Subject: Trolley for checking floor flatness

Hello,

We accept concrete floors for ice rinks and warehouses. Levelling them point by point takes days and misses the short waves. We need a hand-moved inertial floor flatness trolley: one person walks it along a planned line, and it records the floor's height profile. It also carries a survey prism, so that our total station can follow it.

At 1 m/s the height error must stay within 0.5 mm over any 5 m. Our stations are set up for 64 mm prisms with a constant of -30 mm, on the usual 5/8-11 survey thread. The prism's centre must be at least 400 mm above the floor.

The crew lifts the trolley in and out of a van, so 12 kg is the limit. Parked, it has a space 850 mm long, 600 mm wide and 900 mm high. Our people differ in height, so the handle should adjust by at least 60 mm. It should stay where they let go of it. Somebody will lean on the parked handle: allow 200 N downward at its middle. Nothing may bend, and the trolley must not fall over.

It has to run for 4 hours on a charge. We fly to some jobs, so the battery must stay under the 100 Wh that airlines accept without special approval. Charging from our 24 V supply and reading out the data must both work without opening the housing. The halls are dusty and wet while they are being built, so we ask for IP54.

We expect to take 20 a year. Without the inertial unit and the prism set, we would like to pay no more than 9,000 euro each. How and where you have it made is up to you.

Regards,
Head of floor survey

---

**What half a millimetre means**

An error of 0.5 mm in 5 m is a slope error of 0.0057 degrees. I give about half of that, 0.003 degrees, to everything the walking person does to the trolley. Over a wheelbase of 505 mm that is 26 µm. So one end of the trolley may sink only 26 µm against the other when the hand pushes, and this governs more of the design than strength does.

The inertial unit itself is not the difficulty. A fibre-optic unit that drifts 0.01 degrees an hour moves by about 0.00001 degrees in the 5 s that 5 m takes. At 500 readings a second it samples every 2 mm.

I use three wheels. Four would rock on an uneven floor, or need a suspension that moves the body. Three always touch, at the price of a narrower base against tipping. All are 75 mm in diameter, with the rear pair 300 mm apart.

**Keeping the hand out of the reading**

A handle fixed rigidly to the body is simplest. But 20 N across a 718 mm handle is 14 N m, which shifts 28 N between front and rear wheels. A hinge that locks does the same. I therefore hinge the handle above the front wheel and hold it by friction alone. A 0.8 kg handle gives 3 N m at most about the hinge, so the friction must exceed that, but not by much.

Six disc springs press two steel thrust plates onto 24 mm linings with 830 N. With friction of 0.35, two faces and a mean radius of 8 mm, that is 4.7 N m. The handle stays where it is left, and the moment that the hand can pass on shifts only 4.7 / 0.505 = 9.3 N between the axles.

The treads must not squash under that. They are thermoplastic polyurethane, moulded over a rib on each hub, so only 1.5 mm lies between rib and floor. Without the rib it would be 5 mm.

The rear wheels hang on two cross bars of 22 mm, thickened to 30 mm in the middle. Each bar end sees 2.3 N of the change and bends by about 1.3 µm. A plain 12 mm bar would bend 25 µm and use up nearly the whole allowance.

**When somebody leans on it**

Parked, the handle lies 28.5 degrees back over the body, so it adds nothing to the length. The bar is then 343 mm behind the steering axis, and 200 N makes 68.5 N m.

The stem's foot lands on the clevis, so the linings do not carry this. The heel bears about 15 mm from the hinge, with 4.6 kN. The 8 mm hinge pin holds the foot down against it. Half the load through each bush, on an 8.5 mm lever, gives about 380 MPa. That calls for 42CrMo4, bought at about 30 HRC, and uses roughly half its yield strength. Each plastic bush sees 36 MPa; unless its rating covers that, it must become bronze.

Clevis and steering shaft are one piece of 7075, so no joint has to carry the moment. The 20 mm journal sees 87 MPa, or some 200 at its root fillet, against a yield of about 500. Its two 6004 bearings stand 28 mm apart and take 2.45 kN each, against a static rating of 5 kN. Both sit in one through bore, which keeps them in line. Circlips locate the outer rings, and the spacer between the inner rings is faced to suit each head, so that the fork screw preloads the pair. Play here would go straight into the pitch reading.

The lower stem is a 28.6 mm tube of 7075 with a 1.4 mm wall. It carries 60 N m where it leaves its foot, which is 78 MPa against the same yield. The upper stem slides 70 mm inside it. A threaded sleeve shuts a slit brass collet on it, and a cross pin in two slots keeps the handlebar square.

**Distance, and a place for the prism**

An odometer on the steered wheel would record a longer path than the body takes. I put one on each rear wheel and use their mean. A 17-bit encoder reads a magnet in the axle's end, so there is no coupling to wind up. Even an error of 0.1 degrees would be only 0.07 mm at the tread. Each wheel runs between two 608 bearings in a V-shaped carrier, which is the same piece left and right.

The mast screws into the spine 10 mm ahead of the rear axle and ends in a 5/8-11 stud. The 64 mm prism, its tilting holder and its target plate are bought, with the constant already checked.

**A tube that stays shut**

Four hours at 18 W is 72 Wh. A pack of 14.4 V and 6.8 Ah holds 98 Wh, just under the flight limit, and gives 5.4 hours.

A milled box would need a long flat gasket and a lot of cutting. A drawn tube of 120.65 mm with a turned cap at each end needs two O-rings, and it is stiff. The unit, boards and battery sit on one tray. It is bolted to the rear cap and slides on two dowels in the front cap, so warming cannot bend it.

Two M8 sockets in the rear cap take the encoder leads. Two glands pass the charge and data leads to a sealed M12 socket at the tail, under a tethered cap.

**Twenty a year**

The price aim rules out castings. Even a 10,000 euro tool would add 500 euro to each trolley of the first year. So the metal pieces are turned, milled or cut from stock, both caps share the same turned rim, and the battery cradle, socket holder and lead boot are printed in nylon. The treads are the exception: they need small moulds, because they must be bonded to their hubs.

The tray is built and tested on the bench, then bolted to the rear cap and wired. The tube slides over it, and the front cap with head and fork closes it. The front wheel is built on its axle and lifted into the fork's open legs. Cross bars, carriers, mast and handle follow. Calibration is one line of known length, walked both ways. An odometer wheel comes off with its carrier by two screws and a plug.

**Against the brief**

- Height error of 0.5 mm over 5 m at 1 m/s: to be tested. I estimate that the hinge's full friction pitches the body by 0.0024 degrees at worst, against 0.003. That leaves out the hand's push and pull through the hinge, mostly onto the front wheel, which must be added.
- Short waves: not shown. A wave as long as the wheelbase lifts both ends alike and gives no pitch, so a way to take it from the unit's accelerometers has to be worked out.
- Prism: met, 64 mm glass, constant -30 mm, 5/8-11 thread, centre at 440 mm.
- Mass of 12 kg: met by estimate. I aimed at 9.5 kg, and the pieces add up to about 10.7 kg. To be weighed.
- Parking space: met with the steering straight, at 735 x 528 x 798 mm.
- Handle: adjustment met, 70 mm, and with dry linings it stays put until the linings have worn 0.47 mm together. Then the nut needs tightening by about a third of a turn. Whether 4.7 N m against 3 is enough with wet linings is to be tested. If their friction falls below 0.22, the hinge needs a cover.
- 200 N on the parked handle: stem, hinge pin and steering are strong enough by the figures above; the bushes are open. The collet must also hold 176 N along the stem, or the handle slides in. That grip has to be worked out from the hand's torque on the sleeve, and it and the whole trolley are to be load-tested.
- Not falling over: met by calculation. On three wheels, a freely steered handle would tip the trolley under 200 N once it was turned somewhat past 20 degrees, and under about 30 N at 65 degrees. Instructions could say to park it straight, but people forget, so the steering stops at 15 degrees a side. The bar's middle then stands at most 343 x sin 15° = 89 mm off the centre line. That point is 321 mm behind the front wheel's contact, where the wheels' triangle reaches 150 x 321 / 505 = 95 mm. The cost is a turning radius of about 1.9 m, so at the end of a line the front wheel has to be lifted round.
- Running time and battery: met by calculation, 5.4 hours and 98 Wh.
- Charging and data without opening: met, through the tail socket.
- IP54: to be tested.
- Price: not costed. Quotes must be added up against the 9,000 euro. Stock tube, shared pieces and the absence of casting tools serve it.

One more trade-off: the tube has no battery hatch. That saves a seal, but changing the pack means opening the body.

design.py (build123d, millimetres) builds the pieces and their assembly, and ends with product, the parts list, where each made piece names the folder of its shop programs. Its other words: bodies: what moves as one, the first standing still; joins: how the copies of a body hold; joints: a tree, each at 0 in the pose drawn; stops: copies that meet at the end of a range; rolls: how it runs on the floor; cables: drawn only; order: each copy with the way it comes from, and how far; show: about six seconds of the product at work; comes_out: pulls right out; along: threaded on before the wire is fixed; yearly: how many are made in a year; spec: the ratings, loads, sizes and flows of such a product. Part 1 of 3:

FILE: design.py
"""Hand-moved inertial floor flatness trolley: three wheels, a sealed instrument body, a T-handle and a survey prism."""

import math

from build123d import *


# ---- Axes, and the pose in which the trolley is parked
AXIS_Z = 106  # the body's axis above the floor
STEER_X, TRAIL, STEER_RANGE, STEER = -52, 10, 15, 4.5  # turned past about 20 degrees, the parked handle would tip the trolley under a lean of 200 N
HINGE_Z, LEAN, HANDLE_RANGE = 149, 28.5, 90
AXLE_X, TRACK, WHEEL_D = 463, 300, 75
AXLE_Z = WHEEL_D / 2
MAST_X, PRISM_Z, PAN, TILT = 453, 440, -52, 15
TILT_UP, TILT_DOWN = 37.5, 42  # where the canister meets the target plate and the pan socket's cap

# ---- Screws, pins and fits
PITCH = {3: 0.5, 4: 0.7, 5: 0.8, 6: 1, 8: 1.25}
CORE = {3: 2.5, 4: 3.3, 5: 4.2, 6: 5, 8: 6.8}
CLEAR = {3: 3.4, 4: 4.5, 5: 5.5, 6: 6.6, 8: 9}
KEY = {3: 2.5, 4: 3, 5: 4, 6: 5, 8: 6}
CAP_HEAD = {3: 5.5, 4: 7, 5: 8.5, 6: 10}
SUNK_HEAD = 2.24  # ISO 10642, times the thread
LEAD = 0.4  # lead-in of bores and shaft ends
SLIP = 0.04  # a spigot in its bore
PRESS = 0.02  # a dowel's or bearing's seat is so much under size, and a dowel's sliding hole so much over
HUB_PRESS = 0.01  # the front wheel's small bearings keep their play; circlips and axle locate them
DOWEL_D, DOWEL_DEPTH, DOWEL_SLOT = 5, 8, 1  # one dowel of each pair stands in a hole, the other in a slot so much longer
WHEEL_BEARING = (8, 12.5, 22, 7)  # 608: bore, inner ring, outside, width
STEER_BEARING = (20, 27, 42, 12)  # 6004, static rating 5 kN: a lean of 200 N on the parked handle puts 2.45 kN on each
STEER_PRELOAD = 0.08  # each outer ring stands so much further out than its inner ring, so that the head cannot float on the balls; the spacer is faced to suit
CLIPS = {22: (1, 23, 4.2, 2.5, 2, 5.1), 42: (1.75, 44.5, 5.9, 4.1, 2.5, 7.1)}  # DIN 472: thickness, groove, lug, back, plier hole, gap

# ---- Body
BODY_L, TUBE_D, TUBE_WALL = 345, 120.65, 4
TUBE_BORE = TUBE_D - 2 * TUBE_WALL
FLANGE_T, CAP_L, CAP_FLOOR, CAP_BORE = 2.5, 21, 6, 101
PILOT_BORE, PILOT_END, PILOT_PLAY = 114.7, 13, 0.06  # the tube's ends are faced and bored; the O-rings pass the screw holes in this bore without touching
SEAL_SEAT, SEAL_PLAY, SEAL_RAMP = 113.6, 0.2, (13.5, 14.5)  # behind the holes, a ramp leads them into their seat
CAP_SPIGOT, CAP_LAND = PILOT_BORE - PILOT_PLAY, SEAL_SEAT - SEAL_PLAY
TUBE_L = BODY_L - 2 * FLANGE_T
CAP_SCREW_AT, CAP_SCREW_ANGLES, CAP_SCREW_DEPTH = 9.5, range(30, 360, 60), 8
CAP_BOSS_CIRCLE, CAP_BOSS_D = 88, 11  # the bosses' tips
SEAL_BORE, SEAL_CORD, SEAL_GROOVE_D, SEAL_GROOVE_W, SEAL_AT = 110, 2, 110.4, 2.65, 15
WINDOW_X, WINDOW_L, WINDOW_W, WINDOW_T, WINDOW_GLUE = 287, 22, 5, 4, 0.2
SOCKET_AT = [(side * 37, 7) for side in (-1, 1)]
GLAND_AT = [(30, 28), (10, 40)]
SWITCH_AT, SWITCH_HOLE, VENT_AT, VENT = (-28, 29), 12.2, (-36, -12), (12.7, 0.3)
SOCKET_THREAD, GLAND_THREAD = (10, 0.75), (12, 1.5)  # diameter and pitch: the M8 sockets' panel thread, and the cable glands'
SOCKET_HOLE, SOCKET_PANEL, SOCKET_RECESS, SOCKET_NUT = 10.2, 3, 18, (12, 2.5)  # each socket is turned until its angled plug points outward, and locked by its nut
GASKET, SOCKET_GASKET, GASKET_GAP = (12, 16, 1), (10, 13, 1), 0.8  # under the switch and the glands, and under the M8 sockets; squeezed by a fifth

# ---- Inside the body
TRAY_Z, TRAY_T, TRAY_W, TRAY_END_W, TRAY_END_L = 78, 10, 76, 62, 17
TRAY_X, TRAY_GAP = BODY_L - CAP_FLOOR, 0.5  # it is bolted to the rear cap, and slides on the front cap's dowels as it warms
TRAY_L = TRAY_X - CAP_FLOOR - TRAY_GAP
TRAY_RIB_W, TRAY_RIB_H = 4, 8
TRAY_SCREW_Y, TRAY_DOWEL_Y, PIN_D = 25, 12, 4
TRAY_WINDOWS, TRAY_WINDOW_W = [(68, 54), (168, 92), (276, 84)], 42  # middle and length
IMU_X, IMU_FOOT, IMU_CASE, GYRO_D = 168, (124, 76, 6), (92, 72, 68), 54
IMU_BOLTS, IMU_PINS = [(56, -28), (56, 28), (-56, 0)], [(56, 0), (-56, 14)]
BOARD_X, BOARD_L, BOARD_W, BOARD_T, BOARD_R, BOARD_HOLE = 272, 72, 66, 1.6, 3, 3.2
BOARD_HOLES = [(a * 31, b * 28) for a in (-1, 1) for b in (-1, 1)]
LOW_POST, HIGH_POST = 8, 30
POWER_PLUGS = {"battery": (-16, -27), "switch": (30, 10), "inertial unit": (-30, 10), "control": (-6, 28), "charge": (30, -10)}
CONTROL_PLUGS = {"power": (0, 28), "inertial unit": (-31, 0), "left encoder": (31, -11), "right encoder": (31, 11), "download": (12, -28)}
POWER_Z = TRAY_Z + LOW_POST
CONTROL_Z = POWER_Z + BOARD_T + HIGH_POST
LAMPS, LAMP_PITCH, PIPE_D, PIPE_L, PIPE_PEG_HOLE, PIPE_PEG_AT = 6, 2.54, 2, 42, 2.1, 9.6  # a light pipe brings the controller's three lamps and the charger's three up to the window
BATTERY, BATTERY_PLAY = (70, 76, 39), 0.5  # eight 18650 cells
BATTERY_X, CRADLE_WALL, CRADLE_FLOOR, CRADLE_H = 66, 2.5, 6, 38
CRADLE_SCREWS, CRADLE_SINK = [(BATTERY_X + a * 22, b * 28) for a in (-1, 1) for b in (-1, 1)], 2  # their heads stay clear of the cells
STRAP_Y, STRAP_W, STRAP_T, PAD_T, PAD_GAP = 45, 20, 2.28, 6, 4
STRAP_Z = TRAY_Z + CRADLE_FLOOR + BATTERY[2] + PAD_GAP

# ---- Head, fork and front wheel
HEAD_Z, HEAD_H, HEAD_W, HEAD_CORNER, NECK_L = 87, 40, 90, 14, 20
HEAD_BACK = -NECK_L - STEER_X  # from the steering axis
HEAD_BLOCK, BARREL_R, NOSE_R, NOSE_CORNER, DECK_H = 26, 26, 34, 28, 14
LUG_X, LUG_R, LUG_HOLE, LUG_T = -42, 8, 8, 6
HEAD_SCREWS = [(a * 30, z) for a in (-1, 1) for z in (9, 29)]  # across, and up from the head's underside
HEAD_DOWELS = [(a * 30, 19) for a in (-1, 1)]
NECK_POCKET = (42, 28)
DECK_SCREWS, NECK_SCREW_AT = [(-11, side * 32.5) for side in (-1, 1)], 12  # button heads shut three threads for accessories
STOP_R, STOP_PIN, STOP_PIN_L, STOP_GROOVE_W, STOP_GROOVE_DEPTH = 27.5, 8, 14, 8.5, 6
SHIM_T, CROWN_T, CROWN_FRONT, CROWN_BACK, FORK_W, FORK_GAP, FORK_EYE = 1, 9, -34, 22, 62, 50.1, 10
DROPOUT_W, DROPOUT_TOP, AXLE_COLLAR_L = 8.4, 1, 2  # the wheel is built up on its axle and lifted into open legs
CROWN_Z = HEAD_Z - SHIM_T
# The steering shaft is one piece with the clevis, so no joint carries the handle's moment. The fork sits on its hexagon; an M8 of grade 10.9 at 25 N m, reached with the wheel out, clamps fork, inner rings and spacer.
SHAFT_SHOULDER, SHAFT_ROOT_R, SHAFT_DRAW, SHAFT_HEX_L = 26.5, 0.5, 0.3, 4.5  # the journal stops just short of the crown
FORK_SCREW, FORK_SCREW_L, FORK_SCREW_MOUTH = 8, 25, 10.2  # the mouth stays clear of the screw's head
HEXAGON, HEXAGON_PLAY = 13, 0.08  # one broach cuts the crown and the clevis's cheeks
FRONT_WHEEL_W, FRONT_HUB_D = 46, 65
RIB_D, RIB_INSET = 72, 2  # a rib round each hub keeps the tread thin where it meets the floor, so that the hand's force does not pitch the body
TREAD_CROWN, TREAD_SHOULDER = 0.5, 4
SPACER_D, SPACER_BORE = 12, 8.2

# ---- Handle; lengths run along the stem from the hinge
CLEVIS_W, CLEVIS_FRONT, CLEVIS_BACK, CLEVIS_EYE = 40, -18, 21, 13
CLEVIS_RELIEF, CLEVIS_RELIEF_R = 19, 4.5
CLEVIS_BASE = HEAD_Z + HEAD_H + SHIM_T - HINGE_Z
HINGE_PIN, BUSH_D, BUSH_L, FOOT_EYE, FOOT_W, FOOT_HEEL, FOOT_TOE, FOOT_TOP = 8, 10, 8, 12.5, 20, 20, 17, 15
# Six disc springs in series press two keyed thrust plates onto the foot's linings with 830 N, which is 2.1 MPa. That gives 4.7 N m of friction, and the handle's weight gives 3 at most:
# it stays where it is let go until the linings have lost 0.47 mm together, and the nut then takes that up.
LINING, HINGE_PLAY = (8.2, 24, 1), 0.5
THRUST_T, THRUST_HUB_L = 1.5, 4.5
DISCS, DISC_SPRING, DISC_FITTED = 6, (8.2, 16, 0.9), 1.04  # DIN 2093 A, 1.25 high when free
SPRING_SEAT, HINGE_WASHER = (8.4, 24, 2), (8.4, 16, 1.6)
HINGE_HEAD_H, HINGE_PIN_L, HINGE_THREAD_L = 4, 58, 14
LINING_FACE = FOOT_W / 2 + LINING[2]
CHEEK = LINING_FACE + THRUST_T  # the far cheek's inner face
CLEVIS_GAP = 2 * CHEEK + HINGE_PLAY
FOOT_SPIGOT, FOOT_SPIGOT_L, FOOT_HOLLOW, FOOT_RUN_OUT = 25.55, 70, 18, 0.5
KEY_PIN, KEY_PIN_L, KEY_PIN_OUT, KEY_PIN_DEPTH = 3, 8, 1.1, 8  # its tip stays under the collar's bore
LOWER_D, UPPER_D, BAR_D, STEM_WALL = 28.575, 25.4, 22.225, 1.4  # the wall lets each size slide in the next
LOWER_TOP, UPPER_FOOT, FERRULE_FOOT, UPPER_TOP, STEM_L = 507, 420, 638, 694, 718
SLIT_W, STEM_SLIT_W, SLIT_L = 3.5, 4.5, 34  # the stem's is on the far side, where it bends least; it shuts 0.7 to grip, and has 1.5 beside the key pin
COLLAR_D, COLLAR_BORE, COLLAR_H, COLLAR_LUG_W, COLLAR_LUG_L, COLLAR_BOLT = 37, 28.6, 12, 18, 28, 22
COLLAR_BOSS, COLLAR_BOSS_W, COLLAR_SCREW_HOLE = 19.2, 8, 4.2  # the tip of the screw in this boss stands in the stem's wall, so that the collar comes off with the handle
LEVER_L, LEVER_W, LEVER_ANGLE = 92, 10, 3
SLEEVE_D, SLEEVE_L, SLEEVE_TOP, SLEEVE_GROOVES, SLEEVE_PITCH, SLEEVE_GROOVE = 33, 100, 524, 6, 13, (3.15, 1)
SLEEVE_PLAY = 0.25
LOCK_PITCH, LOCK_THREAD_L, LOCK_TAKE_UP, LOCK_RELIEF = 0.907, 20, 2, 3.15  # 1-1/8-28 UN: the sleeve is the nut of a twist lock
COLLET_D, COLLET_L, COLLET_CONE_AT, COLLET_ANGLE, COLLET_SLIT = 27.5, 12, 8, 10, 2
STEM_PIN_AT, STEM_PIN_L, STEM_STROKE, STEM_SLOT_W = 434, 28, 70, 4.2  # a cross pin in two slots keeps the bar square, and stops the stem at both ends
AIR_HOLE_AT, BOLT_HOLE = 612, 5.2  # the stem breathes through it as it slides
TEE_D, TEE_W, TEE_FOOT, TEE_SPIGOT, TEE_SPIGOT_L, TEE_SCREW_AT = 31, 30, 17, 22.35, 36, 670
TEE_BORE, TEE_TOP, TEE_TOP_THREAD, TEE_SIDE_THREAD = 22.4, 14.7, 37, 15
BAR_L, GRIP_L, GRIP_D, GRIP_BORE, GRIP_FLANGE, PLUG_T = 520, 154, 30, 21.6, 35, 4

# ---- Rear carriage; the spine is measured from the middle of the rear cap
CROSS_SPAN, CROSS_Z, CROSS_D, CROSS_SEAT, CROSS_SEAT_L = 174, 85, 22, 30, 100
CROSS_X = [AXLE_X + side * CROSS_SPAN / 2 for side in (-1, 1)]
CROSS_SPIGOT, CROSS_SPIGOT_L, CROSS_SCREW_Y, CROSS_SCREW_DEPTH = 14, 16, 9, 13
SPINE_L, SPINE_W, SPINE_TOP, SPINE_UNDER, SPINE_FOOT, LEG_W, LEG_FLAT, LEG_WALL = 238, 38, 29, 9, -20, 38, 20, 5
TAIL_TOP, TAIL_RAMP, TAIL_SLOT, TAIL_EYE, TAIL_EYE_AT = 56, (143, 163), 16, 6.6, (224, 46)
SPINE_SCREWS = [(a * 11, z) for a in (-1, 1) for z in (-5, 20)]
SPINE_DOWELS = [(0, -13), (0, 22)]
SPINE_POCKETS, SPINE_POCKET_W, SPINE_POCKET_DEPTH = [(61, 89), (127, 156)], 28, 15
CARRIER_W, CARRIER_SLOT, CARRIER_END, CARRIER_SLOPE, CARRIER_HUB, CARRIER_KNEE = 36, (79, 27), 12, 29, 22, 44
CARRIER_WINDOWS, CARRIER_WINDOW_W = [(42.5, 58), (62, 74)], 17
BOSS_D, BOSS_OUT, BOSS_IN, BOSS_HOLE = 36, 22, 24, 18  # from the wheel's middle plane
CARRIER_SINK_D, CARRIER_SINK = 11, 6.5
REAR_WHEEL_W, REAR_HUB_D, HUB_HALF, HUB_HOLES = 24, 65, 13, (6, 37, 14)  # holes: count, circle, diameter
WAVE_H, ENCODER_FLANGE_T, ENCODER_PILOT, ENCODER_H, ENCODER_CIRCLE, MAGNET = 1.2, 4, 20, 13, 29, (6, 3)
BEARING_END = HUB_HALF + WHEEL_BEARING[3]
ENCODER_WINDOW, MAGNET_SEAT, MAGNET_GAP = 16, 6.1, 1.5  # the gap outlasts the wave washer's whole travel
ENCODER_AT = BOSS_IN + ENCODER_FLANGE_T
ENCODER_LEAD_D, COIL_AT, COIL_R, COIL_PITCH = 3.5, (419, -70, 102), 14, 3.6  # the left lead's spare length, in three turns

# ---- Tail socket
HOLDER_X, HOLDER_Y, HOLDER_Z, HOLDER_D, HOLDER_L, HOLDER_BORE = 498, -37, 141, 32, 57, 17.2
HOLDER_FOOT_T, HOLDER_SCREW_Z, HOLDER_SCREW_X = 6, 120, (512, 541)
BOOT_D, BOOT_L, LEAD_D, TAIL_TUBE_D, TAIL_TUBE_L = 29, 10, 5, 20, 38
LEAD_Y, TAIL_TUBE_IN, TAIL_TUBE_BORE, PRINT_PLAY = 3.7, 22, 14.5, 0.5
TAIL_THREAD, TAIL_PITCH, TAIL_THREAD_L, TAIL_HEX = 12, 1, 10, (18, 4)  # sealed M12 A panel connector, IEC 61076-2-101
TAIL_MOUNT, TAIL_MOUNT_L, TAIL_NECK = (16, 1.5), 10, (13.8, 2.4)  # it screws into the tube with thread lock, at 3 N m
TAIL_SEAL, TAIL_SEAL_SEAT = (13.5, 1.5), 16.2  # the O-ring on its neck is squeezed by a fifth in the tube's mouth
TAIL_END = HOLDER_L + TAIL_TUBE_L
DUST_CAP_D, DUST_CAP_L = 26, 33
DUST_SKIRT, DUST_SEAL, DUST_GROOVE = (21.5, 3), (12, 1.5), (15.8, 1.15)  # the cap seats on the connector's hexagon, and squeezes its O-ring there by 23%
DUST_CAP_AT = TAIL_END + TAIL_HEX[1] - DUST_SKIRT[1]
SWIVEL_D, SWIVEL_L, TETHER_WASHER = 7, 1.2, (4.3, 12, 1)  # the chain's ring hangs loose on this stub, so the cap turns inside it
EYE_T, EYE_L, CHAIN_D, CHAIN_EYE, CHAIN_RING = 0.5, 12, 1.5, (4.3, 8), (7.5, 11)  # the cap hangs on a ball chain

# ---- Mast, and the bought prism set; its yoke is measured from the prism's centre
MAST_D, MAST_TOP, TOMMY_AT, TOMMY_D, MAST_SCREW_AT = 31.75, 343, 93, 5, 191
MAST_THREAD, MAST_PITCH, MAST_THREAD_L, MAST_RELIEF, MAST_BORE, MAST_BORE_L = 28, 1.5, 18, 3.15, 22, 170
MAST_FOOT = AXIS_Z + SPINE_TOP
STUD_D, STUD_PITCH, STUD_CORE, STUD_L = 15.875, 2.309, 13.5, 16  # 5/8-11 UNC, the survey prism thread
PAN_SOCKET_D, PAN_JOURNAL, PAN_CAP = 42, 10, (15, 1.8)  # journal and cap
YOKE_W, YOKE_GAP, YOKE_BACK, YOKE_FRONT, YOKE_TOP, YOKE_FLOOR, YOKE_BASE, YOKE_CORNER = 108, 80, -12, 7.5, 12, -57, -68, 24
PAN_SOCKET_H = PRISM_Z + YOKE_BASE - 1 - MAST_TOP
TARGET_W, TARGET_TOP, TARGET_FOOT, TARGET_T, TARGET_WINDOW = 182, 106, -54, 2.28, (88, 53)
TARGET_SCREWS, TARGET_THREAD_L = [(side * 49, z) for side in (-1, 1) for z in (-34, -14)], 8
WEDGE_TOP, WEDGE_SIDE = (42, 14), (30, 7)  # half widths of the aiming wedges at the rim and at the window
CAN_D, CAN_BACK, CAN_FRONT, BEZEL_AT, BEZEL_HOLE = 72, -20, 46, 32, 59
TRUNNION_D, TRUNNION_HEAD, UNIT_PLAY = 8, (13, 5.5), 0.1
GLASS_D, GLASS_H, GLASS_FACE = 64, 48, 42  # 64 mm corner cube, constant -30 mm

UP = (Align.CENTER, Align.CENTER, Align.MIN)
DOWN = (Align.CENTER, Align.CENTER, Align.MAX)
X, Y, Z = Vector(1, 0, 0), Vector(0, 1, 0), Vector(0, 0, 1)


# ---- Features that many pieces share
def at(origin, z, x=None):
    """A place whose own z points the given way."""
    return Plane(origin, x_dir=x, z_dir=z).location


def polar(radius, angle):
    return radius * math.cos(math.radians(angle)), radius * math.sin(math.radians(angle))


def hole(d, depth, lead=0):
    """A plain hole down from each current place, with a lead-in."""
    Cylinder(d / 2, depth, align=DOWN, mode=Mode.SUBTRACT)
    if lead:
        Cone(d / 2, d / 2 + lead, lead, align=DOWN, mode=Mode.SUBTRACT)


def tapped(m, depth):
    """A blind tapped hole, drilled three pitches deeper than its thread."""
    hole(m, depth)
    hole(CORE[m], depth + 3 * PITCH[m])


def sunk(m, depth, d=None):
    """A clearance hole with the seat of a countersunk screw."""
    hole(d or CLEAR[m], depth)
    Cone(m / 2, SUNK_HEAD * m / 2, (SUNK_HEAD - 1) * m / 2, align=DOWN, mode=Mode.SUBTRACT)


def dowel_seats(d, depth, first, second, outward):
    """A hole for the first dowel of a pair, and for the second a slot that points to it."""
    with BuildPart() as seats:
        with BuildSketch(Plane(second, x_dir=Vector(first) - Vector(second), z_dir=outward)):
            SlotCenterToCenter(DOWEL_SLOT, d + PRESS)
        extrude(amount=-depth)
        with Locations(at(first, outward)):
            Cylinder((d + PRESS) / 2, depth, align=DOWN)
            Cone((d + PRESS) / 2, (d + PRESS) / 2 + LEAD, LEAD, align=DOWN)
    return seats.part


def half_section(*corners):
    """Half of a turned piece's section, from its corners (diameter, z); a third figure is that corner's chamfer."""
    with BuildSketch(Plane.XZ) as section:
        Polygon(*[(c[0] / 2, c[1]) for c in corners], align=None)
        for c in corners:
            if len(c) > 2:
                chamfer(section.vertices().sort_by_distance((c[0] / 2, c[1], 0))[0], c[2])
    return section.sketch


def outline(plane, *corners):
    """A flat outline from its corners (x, y); a third figure is that corner's radius."""
    with BuildSketch(plane) as shape:
        Polygon(*[c[:2] for c in corners], align=None)
        for c in corners:
            if len(c) > 2:
                fillet(shape.vertices().sort_by_distance((c[0], c[1], 0))[0], c[2])
    return shape.sketch


def tangent(point, centre, radius, side):
    """Where a line from the point touches the circle."""
    reach = Vector(point) - Vector(centre)
    x, y = polar(radius, math.degrees(math.atan2(reach.Y, reach.X) + side * math.acos(radius / reach.length)))
    return centre[0] + x, centre[1] + y


def ring(bore, outside, length, edge=0):
    with BuildPart() as part:
        Cylinder(outside / 2, length, align=UP)
        Cylinder(bore / 2, length, align=UP, mode=Mode.SUBTRACT)
        if edge:
            chamfer(part.edges().filter_by(GeomType.CIRCLE), edge)
    return part.part


# ---- Body. Tube and caps lie along their own z, with their y up
def cap_screws(d, z=CAP_SCREW_AT):
    """Where an end cap's radial screws cross the diameter, pointing out."""
    return [Rot(0, 0, angle) * at((d / 2, 0, z), X) for angle in CAP_SCREW_ANGLES]


def make_body_tube():
    ramp, seat = [z - FLANGE_T for z in SEAL_RAMP], CAP_L + 0.5 - FLANGE_T
    with BuildPart() as tube:
        revolve(half_section((PILOT_BORE, 0, LEAD), (TUBE_D, 0), (TUBE_D, TUBE_L / 2), (TUBE_BORE, TUBE_L / 2), (TUBE_BORE, seat), (SEAL_SEAT, seat), (SEAL_SEAT, ramp[1]), (PILOT_BORE, ramp[0])), Axis.Z)
        with Locations(*cap_screws(TUBE_D, CAP_SCREW_AT - FLANGE_T)):
            sunk(4, TUBE_WALL + 1)
        mirror(about=Plane.XY.offset(TUBE_L / 2))
        with BuildSketch(Plane((0, TUBE_D / 2, WINDOW_X - FLANGE_T), x_dir=Z, z_dir=Y)):
            SlotOverall(WINDOW_L, WINDOW_W)
        extrude(amount=-TUBE_WALL - 1, mode=Mode.SUBTRACT)
    return tube.part


def make_status_window():
    with BuildPart() as window:
        with BuildSketch():
            SlotOverall(WINDOW_L - 2 * WINDOW_GLUE, WINDOW_W - 2 * WINDOW_GLUE)
        extrude(amount=WINDOW_T)
    return window.part


def cap_blank():
    """Flange, pilot, seal groove, recess and the seats of the tray's dowels: the same at both ends of the tube. The six radial threads end blind in bosses, so that none passes the seal by."""
    seal_end = SEAL_AT + SEAL_GROOVE_W
    with BuildPart() as cap:
        revolve(half_section((0, 0), (TUBE_D, 0, 0.5), (TUBE_D, FLANGE_T), (CAP_SPIGOT, FLANGE_T), (CAP_SPIGOT, PILOT_END, LEAD), (CAP_LAND, PILOT_END), (CAP_LAND, SEAL_AT), (SEAL_GROOVE_D, SEAL_AT),
                             (SEAL_GROOVE_D, seal_end), (CAP_LAND, seal_end), (CAP_LAND, CAP_L, 1), (0, CAP_L)), Axis.Z)
        with BuildSketch(Plane.XY.offset(CAP_FLOOR)) as recess:
            Circle(CAP_BORE / 2)
            with PolarLocations((CAP_BOSS_CIRCLE + CAP_BOSS_D) / 2, len(CAP_SCREW_ANGLES), CAP_SCREW_ANGLES[0]):
                Circle(CAP_BOSS_D / 2, mode=Mode.SUBTRACT)
            fillet([v for v in recess.vertices() if abs(v.Y) > 1], 4.2)
        extrude(amount=CAP_L, mode=Mode.SUBTRACT)
        with Locations(*cap_screws(CAP_SPIGOT)):
            tapped(4, CAP_SCREW_DEPTH)
        with Locations(*[(side * TRAY_DOWEL_Y, TRAY_Z - TRAY_T / 2 - AXIS_Z, CAP_FLOOR) for side in (-1, 1)]):
            hole(PIN_D - PRESS, CAP_FLOOR)
    return cap.part


def neck_outline(plane):
    """The face on which head and front cap meet, from the head's underside."""
    return outline(plane, (-HEAD_W / 2, 0), (HEAD_W / 2, 0), (HEAD_W / 2, HEAD_H, HEAD_CORNER), (-HEAD_W / 2, HEAD_H, HEAD_CORNER))


def make_front_cap():
    drop = HEAD_Z - AXIS_Z
    with BuildPart() as cap:
        add(cap_blank())
        extrude(neck_outline(Plane((0, drop, 0))), amount=NECK_L, dir=-Z)
        with BuildSketch(Plane((0, drop + HEAD_H / 2, -NECK_L))):
            RectangleRounded(*NECK_POCKET, 8)
        extrude(amount=NECK_L, mode=Mode.SUBTRACT)
        with Locations(*[(a, drop + z, CAP_FLOOR) for a, z in HEAD_SCREWS]):
            hole(CLEAR[6], CAP_FLOOR + NECK_L)
        with Locations(*[at((a, drop + z, -NECK_L), -Z) for a, z in HEAD_DOWELS]):
            hole(DOWEL_D - PRESS, DOWEL_DEPTH + 2, LEAD)
        with Locations(at((0, drop + HEAD_H, -NECK_SCREW_AT), Y)):
            hole(4, (HEAD_H - NECK_POCKET[1]) / 2)
    return cap.part


def make_rear_cap():
    """Every hole in its floor is shut: by a pressed dowel, a sealing washer, a gasket or the vent."""
    tray = TRAY_Z - TRAY_T / 2 - AXIS_Z
    with BuildPart() as cap:
        add(cap_blank())
        for d, spots in ((CLEAR[6], SPINE_SCREWS), (CLEAR[5], [VENT_AT, *[(side * TRAY_SCREW_Y, tray) for side in (-1, 1)]]), (DOWEL_D - PRESS, SPINE_DOWELS),
                         (SOCKET_HOLE, SOCKET_AT), (GLAND_THREAD[0], GLAND_AT), (SWITCH_HOLE, [SWITCH_AT])):
            with Locations(*[(a, b, CAP_FLOOR) for a, b in spots]):
                hole(d, CAP_FLOOR)
        with Locations(*[(a, b, CAP_FLOOR) for a, b in SOCKET_AT]):
            hole(SOCKET_RECESS, CAP_FLOOR - SOCKET_PANEL)
    return cap.part


def make_tray():
    """Its origin is the upper edge of the end that seats on the rear cap."""
    taper = TRAY_END_L + (TRAY_W - TRAY_END_W) / 2
    edge = [(0, TRAY_END_W / 2), (-TRAY_END_L, TRAY_END_W / 2, 8), (-taper, TRAY_W / 2), (taper - TRAY_L, TRAY_W / 2), (TRAY_END_L - TRAY_L, TRAY_END_W / 2, 8), (-TRAY_L, TRAY_END_W / 2)]
    with BuildPart() as tray:
        extrude(outline(Plane.XY, *edge, *[(x, -y, *radius) for x, y, *radius in reversed(edge)]), amount=TRAY_T, dir=-Z)
        with BuildSketch(Plane.XY.offset(-TRAY_T)), Locations(*[(-TRAY_L / 2, side * (TRAY_WINDOW_W + TRAY_RIB_W) / 2) for side in (-1, 1)]):
            SlotOverall(TRAY_L - 2 * TRAY_END_L, TRAY_RIB_W)
        extrude(amount=-TRAY_RIB_H)
        with BuildSketch():
            for x, length in TRAY_WINDOWS:
                with Locations((x - TRAY_X, 0)):
                    RectangleRounded(length, TRAY_WINDOW_W, 8)
        extrude(amount=-TRAY_T, mode=Mode.SUBTRACT)
        for d, middle, spots in ((5, IMU_X, IMU_BOLTS), (3, BOARD_X, BOARD_HOLES), (4, 0, CRADLE_SCREWS)):
            with Locations(*[(middle + x - TRAY_X, y) for x, y in spots]):
                hole(d, TRAY_T)
        with Locations(*[(IMU_X + x - TRAY_X, y) for x, y in IMU_PINS]):
            hole(PIN_D - PRESS, TRAY_T, LEAD)
        with Locations(*[at((0, side * TRAY_SCREW_Y, -TRAY_T / 2), X) for side in (-1, 1)]):
            tapped(5, 12)
        for x, outward in ((0, X), (-TRAY_L, -X)):
            add(dowel_seats(PIN_D, DOWEL_DEPTH, *[(x, side * TRAY_DOWEL_Y, -TRAY_T / 2) for side in (-1, 1)], outward), mode=Mode.SUBTRACT)
    return tray.part


def make_board():
    with BuildPart() as board:
        with BuildSketch():
            RectangleRounded(BOARD_L, BOARD_W, BOARD_R)
            with Locations(*BOARD_HOLES):
                Circle(BOARD_HOLE / 2, mode=Mode.SUBTRACT)
        extrude(amount=BOARD_T)
    return board.part


def make_power_board():
    return make_board()


def make_control_board():
    with BuildPart() as board:
        add(make_board())
        with Locations(*[(WINDOW_X - BOARD_X + side * PIPE_PEG_AT, 0, BOARD_T) for side in (-1, 1)]):
            hole(PIPE_PEG_HOLE, BOARD_T)
    return board.part


def make_battery_cradle():
    """A box for the pack. Origin: the middle of its underside."""
    room, top = [size + 2 * BATTERY_PLAY for size in BATTERY[:2]], STRAP_Z - TRAY_Z
    with BuildPart() as cradle:
        Box(room[0] + 2 * CRADLE_WALL, room[1] + 2 * CRADLE_WALL, CRADLE_H, align=UP)
        with Locations(*[(0, side * (STRAP_Y - 1), top) for side in (-1, 1)]):
            Box(12, 12, 24, align=DOWN)
        with Locations((0, 0, CRADLE_FLOOR)):
            Box(*room, BATTERY[2] + PAD_GAP, align=UP, mode=Mode.SUBTRACT)
        with Locations(*[(x - BATTERY_X, y, CRADLE_FLOOR) for x, y in CRADLE_SCREWS]):
            hole(10, CRADLE_SINK)
            with Locations((0, 0, -CRADLE_SINK)):
                sunk(4, CRADLE_FLOOR)
        with Locations(*[(0, side * STRAP_Y, top) for side in (-1, 1)]):
            hole(4, 8)  # for M3 heat-set inserts
    return cradle.part


def make_battery_strap():
    with BuildPart() as strap:
        with BuildSketch():
            RectangleRounded(STRAP_W, 2 * STRAP_Y + 9, 4)
            with Locations((0, -STRAP_Y), (0, STRAP_Y)):
                Circle(CLEAR[3] / 2, mode=Mode.SUBTRACT)
        extrude(amount=STRAP_T)
    return strap.part


def make_battery_pad():
    with BuildPart() as pad:
        with BuildSketch():
            RectangleRounded(STRAP_W, BATTERY[1] - 16, 3)
        extrude(amount=PAD_T)
    return pad.part


# ---- Head, fork and front wheel
def make_head():
    """Origin: where the steering axis leaves its underside."""
    block, (clip, groove) = HEAD_BACK - HEAD_BLOCK, CLIPS[STEER_BEARING[2]][:2]
    sweep = STEER_RANGE - math.degrees((STOP_GROOVE_W - STOP_PIN) / 2 / STOP_R)
    deck = outline(Plane.XY, (HEAD_BACK, -HEAD_W / 2), (HEAD_BACK, HEAD_W / 2), (-NOSE_R, HEAD_W / 2, NOSE_CORNER), (-NOSE_R, -HEAD_W / 2, NOSE_CORNER))
    with BuildPart() as head:
        extrude(deck, amount=DECK_H, dir=Z)
        with BuildSketch(Plane.XY.offset(DECK_H)) as tower:
            Circle(BARREL_R)
            with Locations((block + HEAD_BLOCK / 2, 0)):
                Rectangle(HEAD_BLOCK, HEAD_W)
            fillet([v for v in tower.vertices() if abs(v.X - block) < 0.01 and abs(v.Y) < BARREL_R], 6)
        extrude(amount=HEAD_H - DECK_H)
        with BuildSketch(Plane.XY.offset(DECK_H - LUG_T)) as lug:  # for a towing line
            add(deck)
            with Locations((LUG_X + LUG_R, 0)):
                SlotCenterToCenter(2 * LUG_R, 2 * LUG_R)
            fillet([v for v in lug.vertices() if abs(v.X + NOSE_R) < 0.01 and abs(abs(v.Y) - LUG_R) < 0.01], 6)
            with Locations((LUG_X, 0)):
                Circle(LUG_HOLE / 2, mode=Mode.SUBTRACT)
        extrude(amount=LUG_T)
        extrude(neck_outline(Plane.YZ.offset(HEAD_BACK)), amount=2 * HEAD_W, dir=-X, mode=Mode.INTERSECT)
        with Locations((0, 0, HEAD_H), at((0, 0, 0), -Z)):
            hole(STEER_BEARING[2] - PRESS, HEAD_H, LEAD)
        with Locations(*[(0, 0, HEAD_H / 2 + side * (HEAD_H / 2 - STEER_BEARING[3] + STEER_PRELOAD - clip / 2 + 0.05)) for side in (-1, 1)]):
            Cylinder(groove / 2, clip + 0.1, mode=Mode.SUBTRACT)
        with BuildSketch():  # the steering stop's groove
            SlotArc(CenterArc((0, 0), STOP_R, 180 - sweep, 2 * sweep, mode=Mode.PRIVATE), STOP_GROOVE_W)
        extrude(amount=STOP_GROOVE_DEPTH, mode=Mode.SUBTRACT)
        with Locations(*[(x, y, DECK_H) for x, y in DECK_SCREWS]):
            tapped(4, 8)
        with Locations(*[at((HEAD_BACK, y, z), X) for y, z in HEAD_SCREWS]):
            tapped(6, 16)
        add(dowel_seats(DOWEL_D, DOWEL_DEPTH + 1.5, *[(HEAD_BACK, y, z) for y, z in HEAD_DOWELS], X), mode=Mode.SUBTRACT)
    return head.part


def make_fork():
    """Origin: the steering axis, on top of the crown."""
    axle, skirt = (TRAIL, AXLE_Z - CROWN_Z), -2 * CROWN_T
    with BuildPart() as fork:
        with BuildSketch(Plane.XZ):
            Polygon((CROWN_BACK, 0), (CROWN_FRONT, 0), (CROWN_FRONT, skirt), tangent((CROWN_FRONT, skirt), axle, FORK_EYE, 1), tangent((CROWN_BACK, skirt), axle, FORK_EYE, -1), (CROWN_BACK, skirt), align=None)
            with Locations(axle):
                Circle(FORK_EYE)
                Circle(WHEEL_BEARING[0] / 2, mode=Mode.SUBTRACT)
                with Locations((0, DROPOUT_TOP)):
                    Rectangle(DROPOUT_W, 2 * FORK_EYE, align=(Align.CENTER, Align.MAX), mode=Mode.SUBTRACT)
        extrude(amount=FORK_W / 2, both=True)
        with Locations((0, 0, -CROWN_T)):
            Box(2 * FORK_W, FORK_GAP, CROWN_Z, align=DOWN, mode=Mode.SUBTRACT)
        with Locations(at((0, 0, -CROWN_T), -Z)):
            sunk(FORK_SCREW, CROWN_T)
        with BuildSketch():
            RegularPolygon(HEXAGON / 2, 6, major_radius=False)
        extrude(amount=-CROWN_T, mode=Mode.SUBTRACT)
        with Locations((-STOP_R, 0, 0)):
            hole(STOP_PIN - PRESS, CROWN_T)
    return fork.part


def make_steering_spacer():
    return ring(STEER_BEARING[0] + 0.2, STEER_BEARING[1], HEAD_H - 2 * STEER_BEARING[3], 0.3)


def make_front_hub():
    half, (_, _, bore, width), (clip, groove) = FRONT_WHEEL_W / 2, WHEEL_BEARING, CLIPS[WHEEL_BEARING[2]][:2]
    with BuildPart() as hub:
        revolve(half_section((bore - HUB_PRESS, -half, LEAD), (FRONT_HUB_D, -half), (FRONT_HUB_D, half), (bore - HUB_PRESS, half, LEAD)), Axis.Z)
        add(tyre_key(FRONT_HUB_D, FRONT_WHEEL_W))
        with Locations(*[(0, 0, side * (half - width - clip / 2 + 0.05)) for side in (-1, 1)]):
            Cylinder(groove / 2, clip + 0.1, mode=Mode.SUBTRACT)
    return hub.part


def rib_top(hub_d, width):
    """Half the width of the rib's top, between flanks of 45 degrees."""
    return width / 2 - RIB_INSET - (RIB_D - hub_d) / 2


def tyre_key(hub_d, width):
    """The rib round a hub that the tread is moulded over. Its top is knurled and primed, so that the tread cannot creep round"""
    foot, top = width / 2 - RIB_INSET, rib_top(hub_d, width)
    with BuildPart() as key:
        revolve(half_section((hub_d, -foot), (RIB_D, -top), (RIB_D, top), (hub_d, foot)), Axis.Z)
    return key.part


def tyre(hub_d, width):
    """A slightly crowned tread, so that it touches the floor in the middle. It is moulded on its hub, in thermoplastic polyurethane of 95 Shore A, and trued there to 0.02 mm."""
    edge = WHEEL_D / 2 - TREAD_CROWN
    with BuildPart() as tread:
        with BuildSketch(Plane.XZ) as section:
            with BuildLine():
                ThreePointArc((edge, -width / 2), (WHEEL_D / 2, 0), (edge, width / 2))
                Polyline((edge, width / 2), (hub_d / 2, width / 2), (hub_d / 2, -width / 2), (edge, -width / 2))
            make_face()
            fillet(section.vertices().group_by(Axis.X)[-1], TREAD_SHOULDER)
        revolve(axis=Axis.Z)
        add(tyre_key(hub_d, width), mode=Mode.SUBTRACT)
    return tread.part


def make_front_tyre():
    return tyre(FRONT_HUB_D, FRONT_WHEEL_W)


def make_hinge_pin():
    """Origin: under its head, which slides in the near cheek's hexagon and bears on the thrust plate's hub. Its end is threaded M8."""
    shank = HINGE_PIN - 0.02
    with BuildPart() as pin:
        revolve(half_section((0, 0), (shank, 0), (shank, HINGE_PIN_L, 0.8), (0, HINGE_PIN_L)), Axis.Z)
        with BuildSketch():
            RegularPolygon((HEXAGON - HEXAGON_PLAY) / 2, 6, major_radius=False, rotation=30)
        extrude(amount=-HINGE_HEAD_H)
    return pin.part


def make_thrust_plate():
    """Origin: the face that the lining runs on. Its hexagon hub slides in a cheek of the clevis and carries the pin"""
    top = THRUST_T + THRUST_HUB_L
    with BuildPart() as plate:
        revolve(half_section((0, 0), (LINING[1], 0, 0.3), (LINING[1], THRUST_T), (0, THRUST_T)), Axis.Z)
        with BuildSketch(Plane.XY.offset(THRUST_T)):
            RegularPolygon((HEXAGON - HEXAGON_PLAY) / 2, 6, major_radius=False, rotation=30)
        extrude(amount=THRUST_HUB_L)
        with Locations(at((0, 0, 0), -Z), (0, 0, top)):
            hole(HINGE_PIN, top, LEAD)
    return plate.part


def make_front_axle():
    """It is a little short, so that its screws draw the legs onto the axle collars."""
    half = FORK_W / 2 - 0.2
    with BuildPart() as axle:
        Cylinder((WHEEL_BEARING[0] - 0.02) / 2, 2 * half)
        chamfer(axle.edges().filter_by(GeomType.CIRCLE), LEAD)
        with Locations((0, 0, half), at((0, 0, -half), -Z)):
            tapped(5, 11)
    return axle.part


def make_axle_spacer():
    return ring(SPACER_BORE, SPACER_D, FRONT_WHEEL_W - 2 * WHEEL_BEARING[3], 0.3)


def make_axle_collar():
    """Its chamfer leads it in between the fork's legs."""
    with BuildPart() as collar:
        revolve(half_section((SPACER_BORE, 0), (SPACER_D, 0), (SPACER_D, AXLE_COLLAR_L, 0.6), (SPACER_BORE, AXLE_COLLAR_L)), Axis.Z)
    return collar.part


SHAFT_TOP, SHAFT_END = CLEVIS_BASE - SHIM_T, CROWN_Z - SHAFT_HEX_L - HINGE_Z  # from the hinge
JOURNAL_END = CROWN_Z + SHAFT_DRAW - HINGE_Z


def make_clevis():
    """Clevis and steering shaft in one. Origin: the hinge. The stem's foot lands on the two pads either side of the relief."""
    pads, relief, journal = -FOOT_EYE, -FOOT_EYE - 1, STEER_BEARING[0]
    with BuildPart() as clevis:
        with BuildSketch(Plane.XZ):
            Polygon((CLEVIS_FRONT, CLEVIS_BASE), (CLEVIS_BACK, CLEVIS_BASE), (CLEVIS_BACK, pads), tangent((CLEVIS_BACK, pads), (0, 0), CLEVIS_EYE, 1),
                    tangent((CLEVIS_FRONT, pads), (0, 0), CLEVIS_EYE, -1), (CLEVIS_FRONT, pads), align=None)
            Circle(CLEVIS_EYE)
            RegularPolygon(HEXAGON / 2, 6, major_radius=False, rotation=30, mode=Mode.SUBTRACT)
        extrude(amount=CLEVIS_W / 2, both=True)
        with Locations((0, -HINGE_PLAY / 2, pads)):
            Box(2 * CLEVIS_W, CLEVIS_GAP, CLEVIS_W, align=UP, mode=Mode.SUBTRACT)
        with BuildSketch(Plane.XY.offset(relief)), Locations((0, -HINGE_PLAY / 2)):
            RectangleRounded(CLEVIS_RELIEF, CLEVIS_GAP, CLEVIS_RELIEF_R)
        extrude(amount=1, mode=Mode.SUBTRACT)
        revolve(half_section((0, JOURNAL_END), (journal, JOURNAL_END, LEAD), (journal, SHAFT_TOP), (SHAFT_SHOULDER, SHAFT_TOP), (SHAFT_SHOULDER, CLEVIS_BASE), (0, CLEVIS_BASE)), Axis.Z)
        fillet(clevis.edges().filter_by(GeomType.CIRCLE).filter_by_position(Axis.Z, SHAFT_TOP - 0.1, SHAFT_TOP + 0.1).sort_by(SortBy.RADIUS)[0], SHAFT_ROOT_R)
        with BuildSketch(Plane.XY.offset(SHAFT_END)):
            RegularPolygon((HEXAGON - HEXAGON_PLAY) / 2, 6, major_radius=False)
        extrude(amount=JOURNAL_END - SHAFT_END)
        with Locations(at((0, 0, SHAFT_END), -Z)):
            tapped(FORK_SCREW, FORK_SCREW_L - 1.5)
            hole(FORK_SCREW, FORK_SCREW, (FORK_SCREW_MOUTH - FORK_SCREW) / 2)
    return clevis.part


# ---- Handle. Each piece lies along the stem (z), with x to the rear
def make_stem_foot():
    """Origin: the hinge. Its heel lies flat on the clevis when the handle is parked, its toe at the other end of the swing."""
    heel_at, toe_at = Vector(polar(FOOT_EYE, LEAN - 90)), Vector(polar(FOOT_EYE, LEAN - 90 - HANDLE_RANGE))
    heel, toe = heel_at + Vector(polar(FOOT_HEEL, LEAN)), toe_at + Vector(polar(FOOT_TOE, LEAN + 180 - HANDLE_RANGE))
    with BuildPart() as foot:
        with BuildSketch(Plane.XZ):
            Polygon(heel_at, heel, (heel.X, FOOT_TOP), (toe.X, FOOT_TOP), toe, toe_at, align=None)
            Circle(FOOT_EYE)
            Circle(BUSH_D / 2, mode=Mode.SUBTRACT)
        extrude(amount=FOOT_W / 2, both=True)
        top = FOOT_TOP + FOOT_SPIGOT_L
        revolve(half_section((0, FOOT_TOP), (FOOT_SPIGOT, FOOT_TOP), (FOOT_SPIGOT, top, 1), (0, top)), Axis.Z)
        with Locations(*[(0, side * (FOOT_W + FOOT_SPIGOT) / 2, FOOT_TOP) for side in (-1, 1)]):
            Box(FOOT_SPIGOT, FOOT_SPIGOT, 2 * FOOT_RUN_OUT, mode=Mode.SUBTRACT)
        with Locations((0, 0, top)):
            hole(FOOT_HOLLOW, FOOT_SPIGOT_L - 20)
        with Locations(at((0, FOOT_SPIGOT / 2, FOOT_TOP + COLLAR_H / 2), Y)):
            hole(KEY_PIN - PRESS, KEY_PIN_DEPTH)  # for the key pin that lies in the stem's slit
    return foot.part


def stem_tube(d, length, holes=()):
    with BuildPart() as tube:
        with BuildSketch():
            Circle(d / 2)
            Circle(d / 2 - STEM_WALL, mode=Mode.SUBTRACT)
        extrude(amount=length)
        for z, depth in holes:
            with Locations(at((0, d / 2, z), Y)):
                hole(BOLT_HOLE, depth)
    return tube.part


def make_lower_stem():
    """Its upper end is threaded for the sleeve."""
    with BuildPart() as stem:
        add(stem_tube(LOWER_D, LOWER_TOP - FOOT_TOP))
        with BuildSketch(Plane.XZ):
            SlotOverall(2 * SLIT_L, STEM_SLIT_W, rotation=90)
        extrude(amount=-LOWER_D, mode=Mode.SUBTRACT)
        with Locations(at((-LOWER_D / 2, 0, COLLAR_H / 2), -X)):
            hole(COLLAR_SCREW_HOLE, 2 * STEM_WALL)
        with Locations(at((0, LOWER_D / 2, STEM_PIN_AT - FOOT_TOP), Y)):
            hole(PIN_D - PRESS, LOWER_D)
    return stem.part


def make_upper_stem():
    with BuildPart() as stem:
        add(stem_tube(UPPER_D, UPPER_TOP - UPPER_FOOT, [(AIR_HOLE_AT - UPPER_FOOT, UPPER_D), (TEE_SCREW_AT - UPPER_FOOT, 3)]))
        with BuildSketch(Plane.XZ), Locations((0, STEM_PIN_AT - UPPER_FOOT + STEM_STROKE / 2)):
            SlotOverall(STEM_STROKE + PIN_D, STEM_SLOT_W, rotation=90)
        extrude(amount=UPPER_D, both=True, mode=Mode.SUBTRACT)
    return stem.part


def on_cone(d):
    """The corner where the twist lock's cone is so wide."""
    return d, COLLET_CONE_AT + (COLLET_D - d) / 2 / math.tan(math.radians(COLLET_ANGLE))


def make_stem_collet():
    """It stands on the lower stem's end, and the sleeve's cone shuts it on the upper stem."""
    tip = COLLET_D - 2 * (COLLET_L - COLLET_CONE_AT) * math.tan(math.radians(COLLET_ANGLE))
    with BuildPart() as collet:
        revolve(half_section((UPPER_D, 0, 0.2), (COLLET_D, 0), on_cone(COLLET_D), on_cone(tip), (UPPER_D, COLLET_L)), Axis.Z)
        Box(COLLET_D, COLLET_SLIT, COLLET_L, align=(Align.MIN, Align.CENTER, Align.MIN), mode=Mode.SUBTRACT)
    return collet.part


def make_ferrule():
    return stem_tube(LOWER_D, UPPER_TOP - FERRULE_FOOT, [(TEE_SCREW_AT - FERRULE_FOOT, 3)])


def make_handlebar():
    return stem_tube(BAR_D, BAR_L, [(BAR_L / 2, BAR_D)])


def make_pinch_collar():
    with BuildPart() as collar:
        with BuildSketch() as plan:
            Circle(COLLAR_D / 2)
            Rectangle(COLLAR_LUG_L, COLLAR_LUG_W, align=(Align.MIN, Align.CENTER))
            fillet([v for v in plan.vertices() if 0 < v.X < COLLAR_D / 2 and abs(v.Y) > 1], 3.5)
            Rectangle(COLLAR_LUG_L, SLIT_W, align=(Align.MIN, Align.CENTER), mode=Mode.SUBTRACT)
            boss = [(-COLLAR_BOSS, side * COLLAR_BOSS_W / 2) for side in (1, -1)]
            Polygon(tangent(boss[0], (0, 0), COLLAR_D / 2, -1), *boss, tangent(boss[1], (0, 0), COLLAR_D / 2, 1), align=None)
        extrude(amount=COLLAR_H)
        with Locations((0, 0, COLLAR_H), at((0, 0, 0), -Z)):
            hole(COLLAR_BORE, COLLAR_H, LEAD)
        with Locations(at((COLLAR_BOLT, COLLAR_D / 2, COLLAR_H / 2), Y)):
            hole(CLEAR[5], COLLAR_D)
        with Locations(at((-COLLAR_BOSS, 0, COLLAR_H / 2), -X)):
            hole(4, COLLAR_BOSS)
    return collar.part


def make_ribbed_sleeve():
    """The nut of the twist lock. Origin: level with the top of the lower stem."""
    top, (width, depth) = SLEEVE_TOP - LOWER_TOP, SLEEVE_GROOVE
    foot, bore, lip, core = top - SLEEVE_L, LOWER_D + SLEEVE_PLAY, UPPER_D + SLEEVE_PLAY, LOWER_D - LOCK_PITCH
    start, relief = LOCK_TAKE_UP - LOCK_THREAD_L, LOCK_TAKE_UP + LOCK_RELIEF
    with BuildPart() as sleeve:
        revolve(half_section((bore, foot, LEAD), (SLEEVE_D, foot, 0.8), (SLEEVE_D, top, 1.5), (lip, top, LEAD), on_cone(lip), on_cone(core), (core, relief), (bore, relief), (bore, LOCK_TAKE_UP),
                             (LOWER_D, LOCK_TAKE_UP), (LOWER_D, start), (bore, start)), Axis.Z)
        for k in range(SLEEVE_GROOVES):
            with BuildSketch(Plane.XY.offset(foot + 9 + k * SLEEVE_PITCH)):
                Circle(SLEEVE_D / 2)
                Circle(SLEEVE_D / 2 - depth, mode=Mode.SUBTRACT)
            extrude(amount=width, mode=Mode.SUBTRACT)
    return sleeve.part

def make_tee():
    """Origin: the middle of the handlebar. One screw passes through the bar and draws the slit eye shut on it."""
    shoulder = UPPER_TOP - STEM_L
    with BuildPart() as tee:
        with BuildSketch(Plane.XZ):
            corners = [(side * UPPER_D / 2, -TEE_FOOT) for side in (-1, 1)]
            Polygon(*corners, tangent(corners[1], (0, 0), TEE_D / 2, 1), tangent(corners[0], (0, 0), TEE_D / 2, -1), align=None)
            Circle(TEE_D / 2)
            with Locations((0, TEE_TOP)):
                Rectangle(TEE_D, TEE_D, align=(Align.CENTER, Align.MIN), mode=Mode.SUBTRACT)
            Rectangle(TEE_D, SLIT_W, align=(Align.MIN, Align.CENTER), mode=Mode.SUBTRACT)
        extrude(amount=TEE_W / 2, both=True)
        revolve(half_section((0, -TEE_FOOT), (0, shoulder - TEE_SPIGOT_L), (TEE_SPIGOT, shoulder - TEE_SPIGOT_L, 1), (TEE_SPIGOT, shoulder), (LOWER_D, shoulder), (LOWER_D, shoulder + 2),
                             (UPPER_D, shoulder + 4), (UPPER_D, -TEE_FOOT)), Axis.Z)
        with Locations(at((0, TEE_W / 2, 0), Y)):
            hole(TEE_BORE, TEE_W, LEAD)
        with Locations((0, 0, TEE_TOP)):
            hole(BOLT_HOLE, TEE_TOP)
            tapped(5, TEE_TOP_THREAD)
        with Locations(at((0, TEE_SPIGOT / 2, TEE_SCREW_AT - STEM_L), Y)):
            tapped(5, TEE_SIDE_THREAD)
    return tee.part


# ---- Rear carriage
def make_spine():
    """Origin: the middle of the rear cap's outer face."""
    bars, low = [x - BODY_L for x in CROSS_X], CROSS_Z - AXIS_Z
    sole, knee = low - CROSS_SEAT / 2 - LEG_WALL, (LEG_W - LEG_FLAT) / 2
    side = outline(Plane.XZ, (0, SPINE_TOP), (0, SPINE_FOOT), (bars[0] - LEG_FLAT / 2, sole), (bars[0] + LEG_FLAT / 2, sole), (bars[0] + LEG_W / 2, sole + knee), (bars[0] + LEG_W / 2, SPINE_UNDER, 10),
                   (bars[1] - LEG_W / 2, SPINE_UNDER, 10), (bars[1] - LEG_W / 2, sole + knee), (bars[1] - LEG_FLAT / 2, sole), (bars[1] + LEG_FLAT / 2, sole), (SPINE_L, SPINE_UNDER),
                   (SPINE_L, TAIL_TOP, 6), (TAIL_RAMP[1], TAIL_TOP, 10), (TAIL_RAMP[0], SPINE_TOP, 10))
    with BuildPart() as spine:
        extrude(side, amount=SPINE_W / 2, both=True)
        with Locations((SPINE_L, 0, SPINE_TOP)):
            Box(2 * (SPINE_L - TAIL_RAMP[0] + 10), TAIL_SLOT, TAIL_TOP, align=UP, mode=Mode.SUBTRACT)
        with BuildSketch(Plane.XY.offset(SPINE_UNDER)):
            for start, end in SPINE_POCKETS:
                with Locations(((start + end) / 2, 0)):
                    RectangleRounded(end - start, SPINE_POCKET_W, 8)
        extrude(amount=SPINE_POCKET_DEPTH, mode=Mode.SUBTRACT)
        with Locations(*[at((x, -SPINE_W / 2, low), -Y) for x in bars]):
            hole(CROSS_SEAT, SPINE_W, LEAD)
        with Locations(at((TAIL_EYE_AT[0], -SPINE_W / 2, TAIL_EYE_AT[1]), -Y)):
            hole(TAIL_EYE, SPINE_W)  # through both ears
        with Locations(*[at((x, s * CROSS_SCREW_Y, sole), -Z) for x in bars for s in (-1, 1)]):
            sunk(5, LEG_WALL + 1)
        with Locations((MAST_X - BODY_L, 0, SPINE_TOP)):
            hole(MAST_THREAD, SPINE_TOP - SPINE_UNDER)  # M28 x 1.5
        with Locations(*[at((0, y, z), -X) for y, z in SPINE_SCREWS]):
            tapped(6, 16)
        add(dowel_seats(DOWEL_D, DOWEL_DEPTH + 3.5, *[(0, y, z) for y, z in SPINE_DOWELS], -X), mode=Mode.SUBTRACT)
        with Locations(*[at((x - BODY_L, -SPINE_W / 2, HOLDER_SCREW_Z - AXIS_Z), -Y) for x in HOLDER_SCREW_X]):
            tapped(4, 12)
    return spine.part


CROSS_SHOULDER = (TRACK - CARRIER_W) / 2


def make_cross_bar():
    seat, spigot, end = CROSS_SEAT - SLIP, CROSS_SPIGOT - SLIP, CROSS_SHOULDER + CROSS_SPIGOT_L
    with BuildPart() as bar:
        revolve(half_section((0, 0), (seat, 0), (seat, CROSS_SEAT_L / 2, 1), (CROSS_D, CROSS_SEAT_L / 2), (CROSS_D, CROSS_SHOULDER, LEAD), (spigot, CROSS_SHOULDER), (spigot, end, LEAD), (0, end)), Axis.Z)
        with Locations((0, 0, end)):
            tapped(6, 14)
        with Locations(at((0, -seat / 2, CROSS_SCREW_Y), -Y)):
            tapped(5, CROSS_SCREW_DEPTH)
        mirror(about=Plane.XY)
    return bar.part


def carrier_outline():
    """A V from one cross bar down round the axle and up to the other."""
    bar, slope = (CROSS_SPAN / 2, CROSS_Z - AXLE_Z), math.tan(math.radians(CARRIER_SLOPE))
    top, under = (Vector(bar) + Vector(polar(CARRIER_END, CARRIER_SLOPE + turn)) for turn in (90, -90))
    knee = (CARRIER_KNEE, under.Y - slope * (under.X - CARRIER_KNEE))
    keel = tangent(knee, (0, 0), CARRIER_HUB, -1)
    right = [keel, (*knee, 12), (under.X, under.Y), (top.X, top.Y)]
    with BuildSketch() as shape:
        add(outline(Plane.XY, *right, (0, top.Y - slope * top.X, 60), *[(-c[0], *c[1:]) for c in reversed(right)]))
        with Locations(bar, (-bar[0], bar[1])):
            Circle(CARRIER_END)
        add(Circle(CARRIER_HUB, mode=Mode.PRIVATE) & Rectangle(2 * CARRIER_HUB, CARRIER_HUB, align=(Align.CENTER, Align.MAX), mode=Mode.PRIVATE))
    return shape.sketch


def make_wheel_carrier():
    """Origin: the middle of the wheel; z points to the trolley's middle, y up. Left and right are the same piece."""
    bars = [(side * CROSS_SPAN / 2, CROSS_Z - AXLE_Z) for side in (-1, 1)]
    with BuildPart() as carrier:
        extrude(carrier_outline(), amount=CARRIER_W / 2, both=True)
        with Locations((0, 0, -BOSS_OUT)):
            Cylinder(BOSS_D / 2, BOSS_OUT + BOSS_IN, align=UP)
        with BuildSketch(Plane.XZ):
            RectangleRounded(*CARRIER_SLOT, 7.5)
            for start, end in CARRIER_WINDOWS:
                with Locations(*[(side * (start + end) / 2, 0) for side in (-1, 1)]):
                    RectangleRounded(end - start, CARRIER_WINDOW_W, 4.2)
        extrude(amount=CROSS_Z, both=True, mode=Mode.SUBTRACT)
        with Locations((0, 0, BOSS_IN)):
            hole(WHEEL_BEARING[2], BOSS_IN + BEARING_END, LEAD)
            hole(BOSS_HOLE, BOSS_IN + BOSS_OUT)
            with PolarLocations(ENCODER_CIRCLE / 2, 3, 30):
                hole(3, BOSS_IN)
        with Locations(*[(*bar, CARRIER_W / 2) for bar in bars]):
            hole(CROSS_SPIGOT, CROSS_SPIGOT_L + 1, LEAD)
            hole(CLEAR[6], CARRIER_W)
        with Locations(*[at((*bar, -CARRIER_W / 2), -Z) for bar in bars]):
            hole(CARRIER_SINK_D, CARRIER_SINK)
    return carrier.part


def make_rear_hub():
    half, (count, circle, d) = REAR_WHEEL_W / 2, HUB_HOLES
    with BuildPart() as hub:
        revolve(half_section((WHEEL_BEARING[0], -HUB_HALF, LEAD), (SPACER_D, -HUB_HALF), (SPACER_D, -half), (REAR_HUB_D, -half), (REAR_HUB_D, half), (SPACER_D, half), (SPACER_D, HUB_HALF),
                             (WHEEL_BEARING[0], HUB_HALF, LEAD)), Axis.Z)
        add(tyre_key(REAR_HUB_D, REAR_WHEEL_W))
        with PolarLocations(circle / 2, count):
            Cylinder(d / 2, REAR_WHEEL_W, mode=Mode.SUBTRACT)
    return hub.part


def make_rear_tyre():
    return tyre(REAR_HUB_D, REAR_WHEEL_W)


def make_rear_axle():
    """Origin: the middle of the wheel. Its head carries the encoder's magnet."""
    journal, tip, top = WHEEL_BEARING[0] - 0.01, 0.3 - BEARING_END, ENCODER_AT - MAGNET_GAP
    with BuildPart() as axle:
        revolve(half_section((0, tip), (journal, tip, LEAD), (journal, BEARING_END), (SPACER_D, BEARING_END), (SPACER_D, top, LEAD), (0, top)), Axis.Z)
        with Locations((0, 0, top)):
            hole(MAGNET_SEAT, MAGNET[1])
        with Locations(at((0, 0, tip), -Z)):
            tapped(5, 11)
    return axle.part


def make_encoder_flange():
    """Origin: its seat on the carrier. Its spigot presses the wave washer, and its recess centres the encoder."""
    spigot, tip, recess = WHEEL_BEARING[2] - SLIP, BEARING_END + WAVE_H - BOSS_IN, ENCODER_FLANGE_T - 2
    with BuildPart() as flange:
        revolve(half_section((ENCODER_WINDOW, tip), (spigot, tip, 0.3), (spigot, 0), (BOSS_D, 0), (BOSS_D, ENCODER_FLANGE_T, LEAD), (ENCODER_PILOT, ENCODER_FLANGE_T, LEAD), (ENCODER_PILOT, recess),
                             (ENCODER_WINDOW, recess)), Axis.Z)
        with Locations((0, 0, ENCODER_FLANGE_T)), PolarLocations(ENCODER_CIRCLE / 2, 3, 30):
            hole(CLEAR[3], ENCODER_FLANGE_T)
    return flange.part


# ---- Tail socket; each piece lies along its own z
def make_socket_holder():
    """Origin: the middle of its front end; x points to the spine, y up."""
    wall, drop = -SPINE_W / 2 - HOLDER_Y, HOLDER_SCREW_Z - HOLDER_Z
    with BuildPart() as holder:
        Cylinder(HOLDER_D / 2, HOLDER_L, align=UP)
        chamfer(holder.edges().filter_by(GeomType.CIRCLE), 1)
        with BuildSketch(Plane((wall, (drop + 2) / 2, HOLDER_L / 2), x_dir=Z, z_dir=-X)):
            RectangleRounded(HOLDER_L - 8, 14 - drop, 4)
        extrude(amount=HOLDER_FOOT_T)
        with Locations((0, 0, HOLDER_L)):
            hole(HOLDER_BORE, HOLDER_L)
            hole(TAIL_TUBE_D + PRINT_PLAY, TAIL_TUBE_IN, 0.5)
        with Locations(*[at((wall - HOLDER_FOOT_T, drop, x - HOLDER_X), -X) for x in HOLDER_SCREW_X]):
            hole(CLEAR[4], HOLDER_FOOT_T)
    return holder.part


def make_lead_boot():
    """Both leads are potted into it, so that no pull reaches the socket's solder cups."""
    spigot = HOLDER_BORE - PRINT_PLAY
    with BuildPart() as boot:
        revolve(half_section((0, -BOOT_L), (BOOT_D, -BOOT_L, 2), (BOOT_D, 0), (spigot, 0), (spigot, 8, LEAD), (0, 8)), Axis.Z)
        with Locations((0, -LEAD_Y, 8), (0, LEAD_Y, 8)):
            hole(LEAD_D + PRINT_PLAY, BOOT_L + 8)
    return boot.part
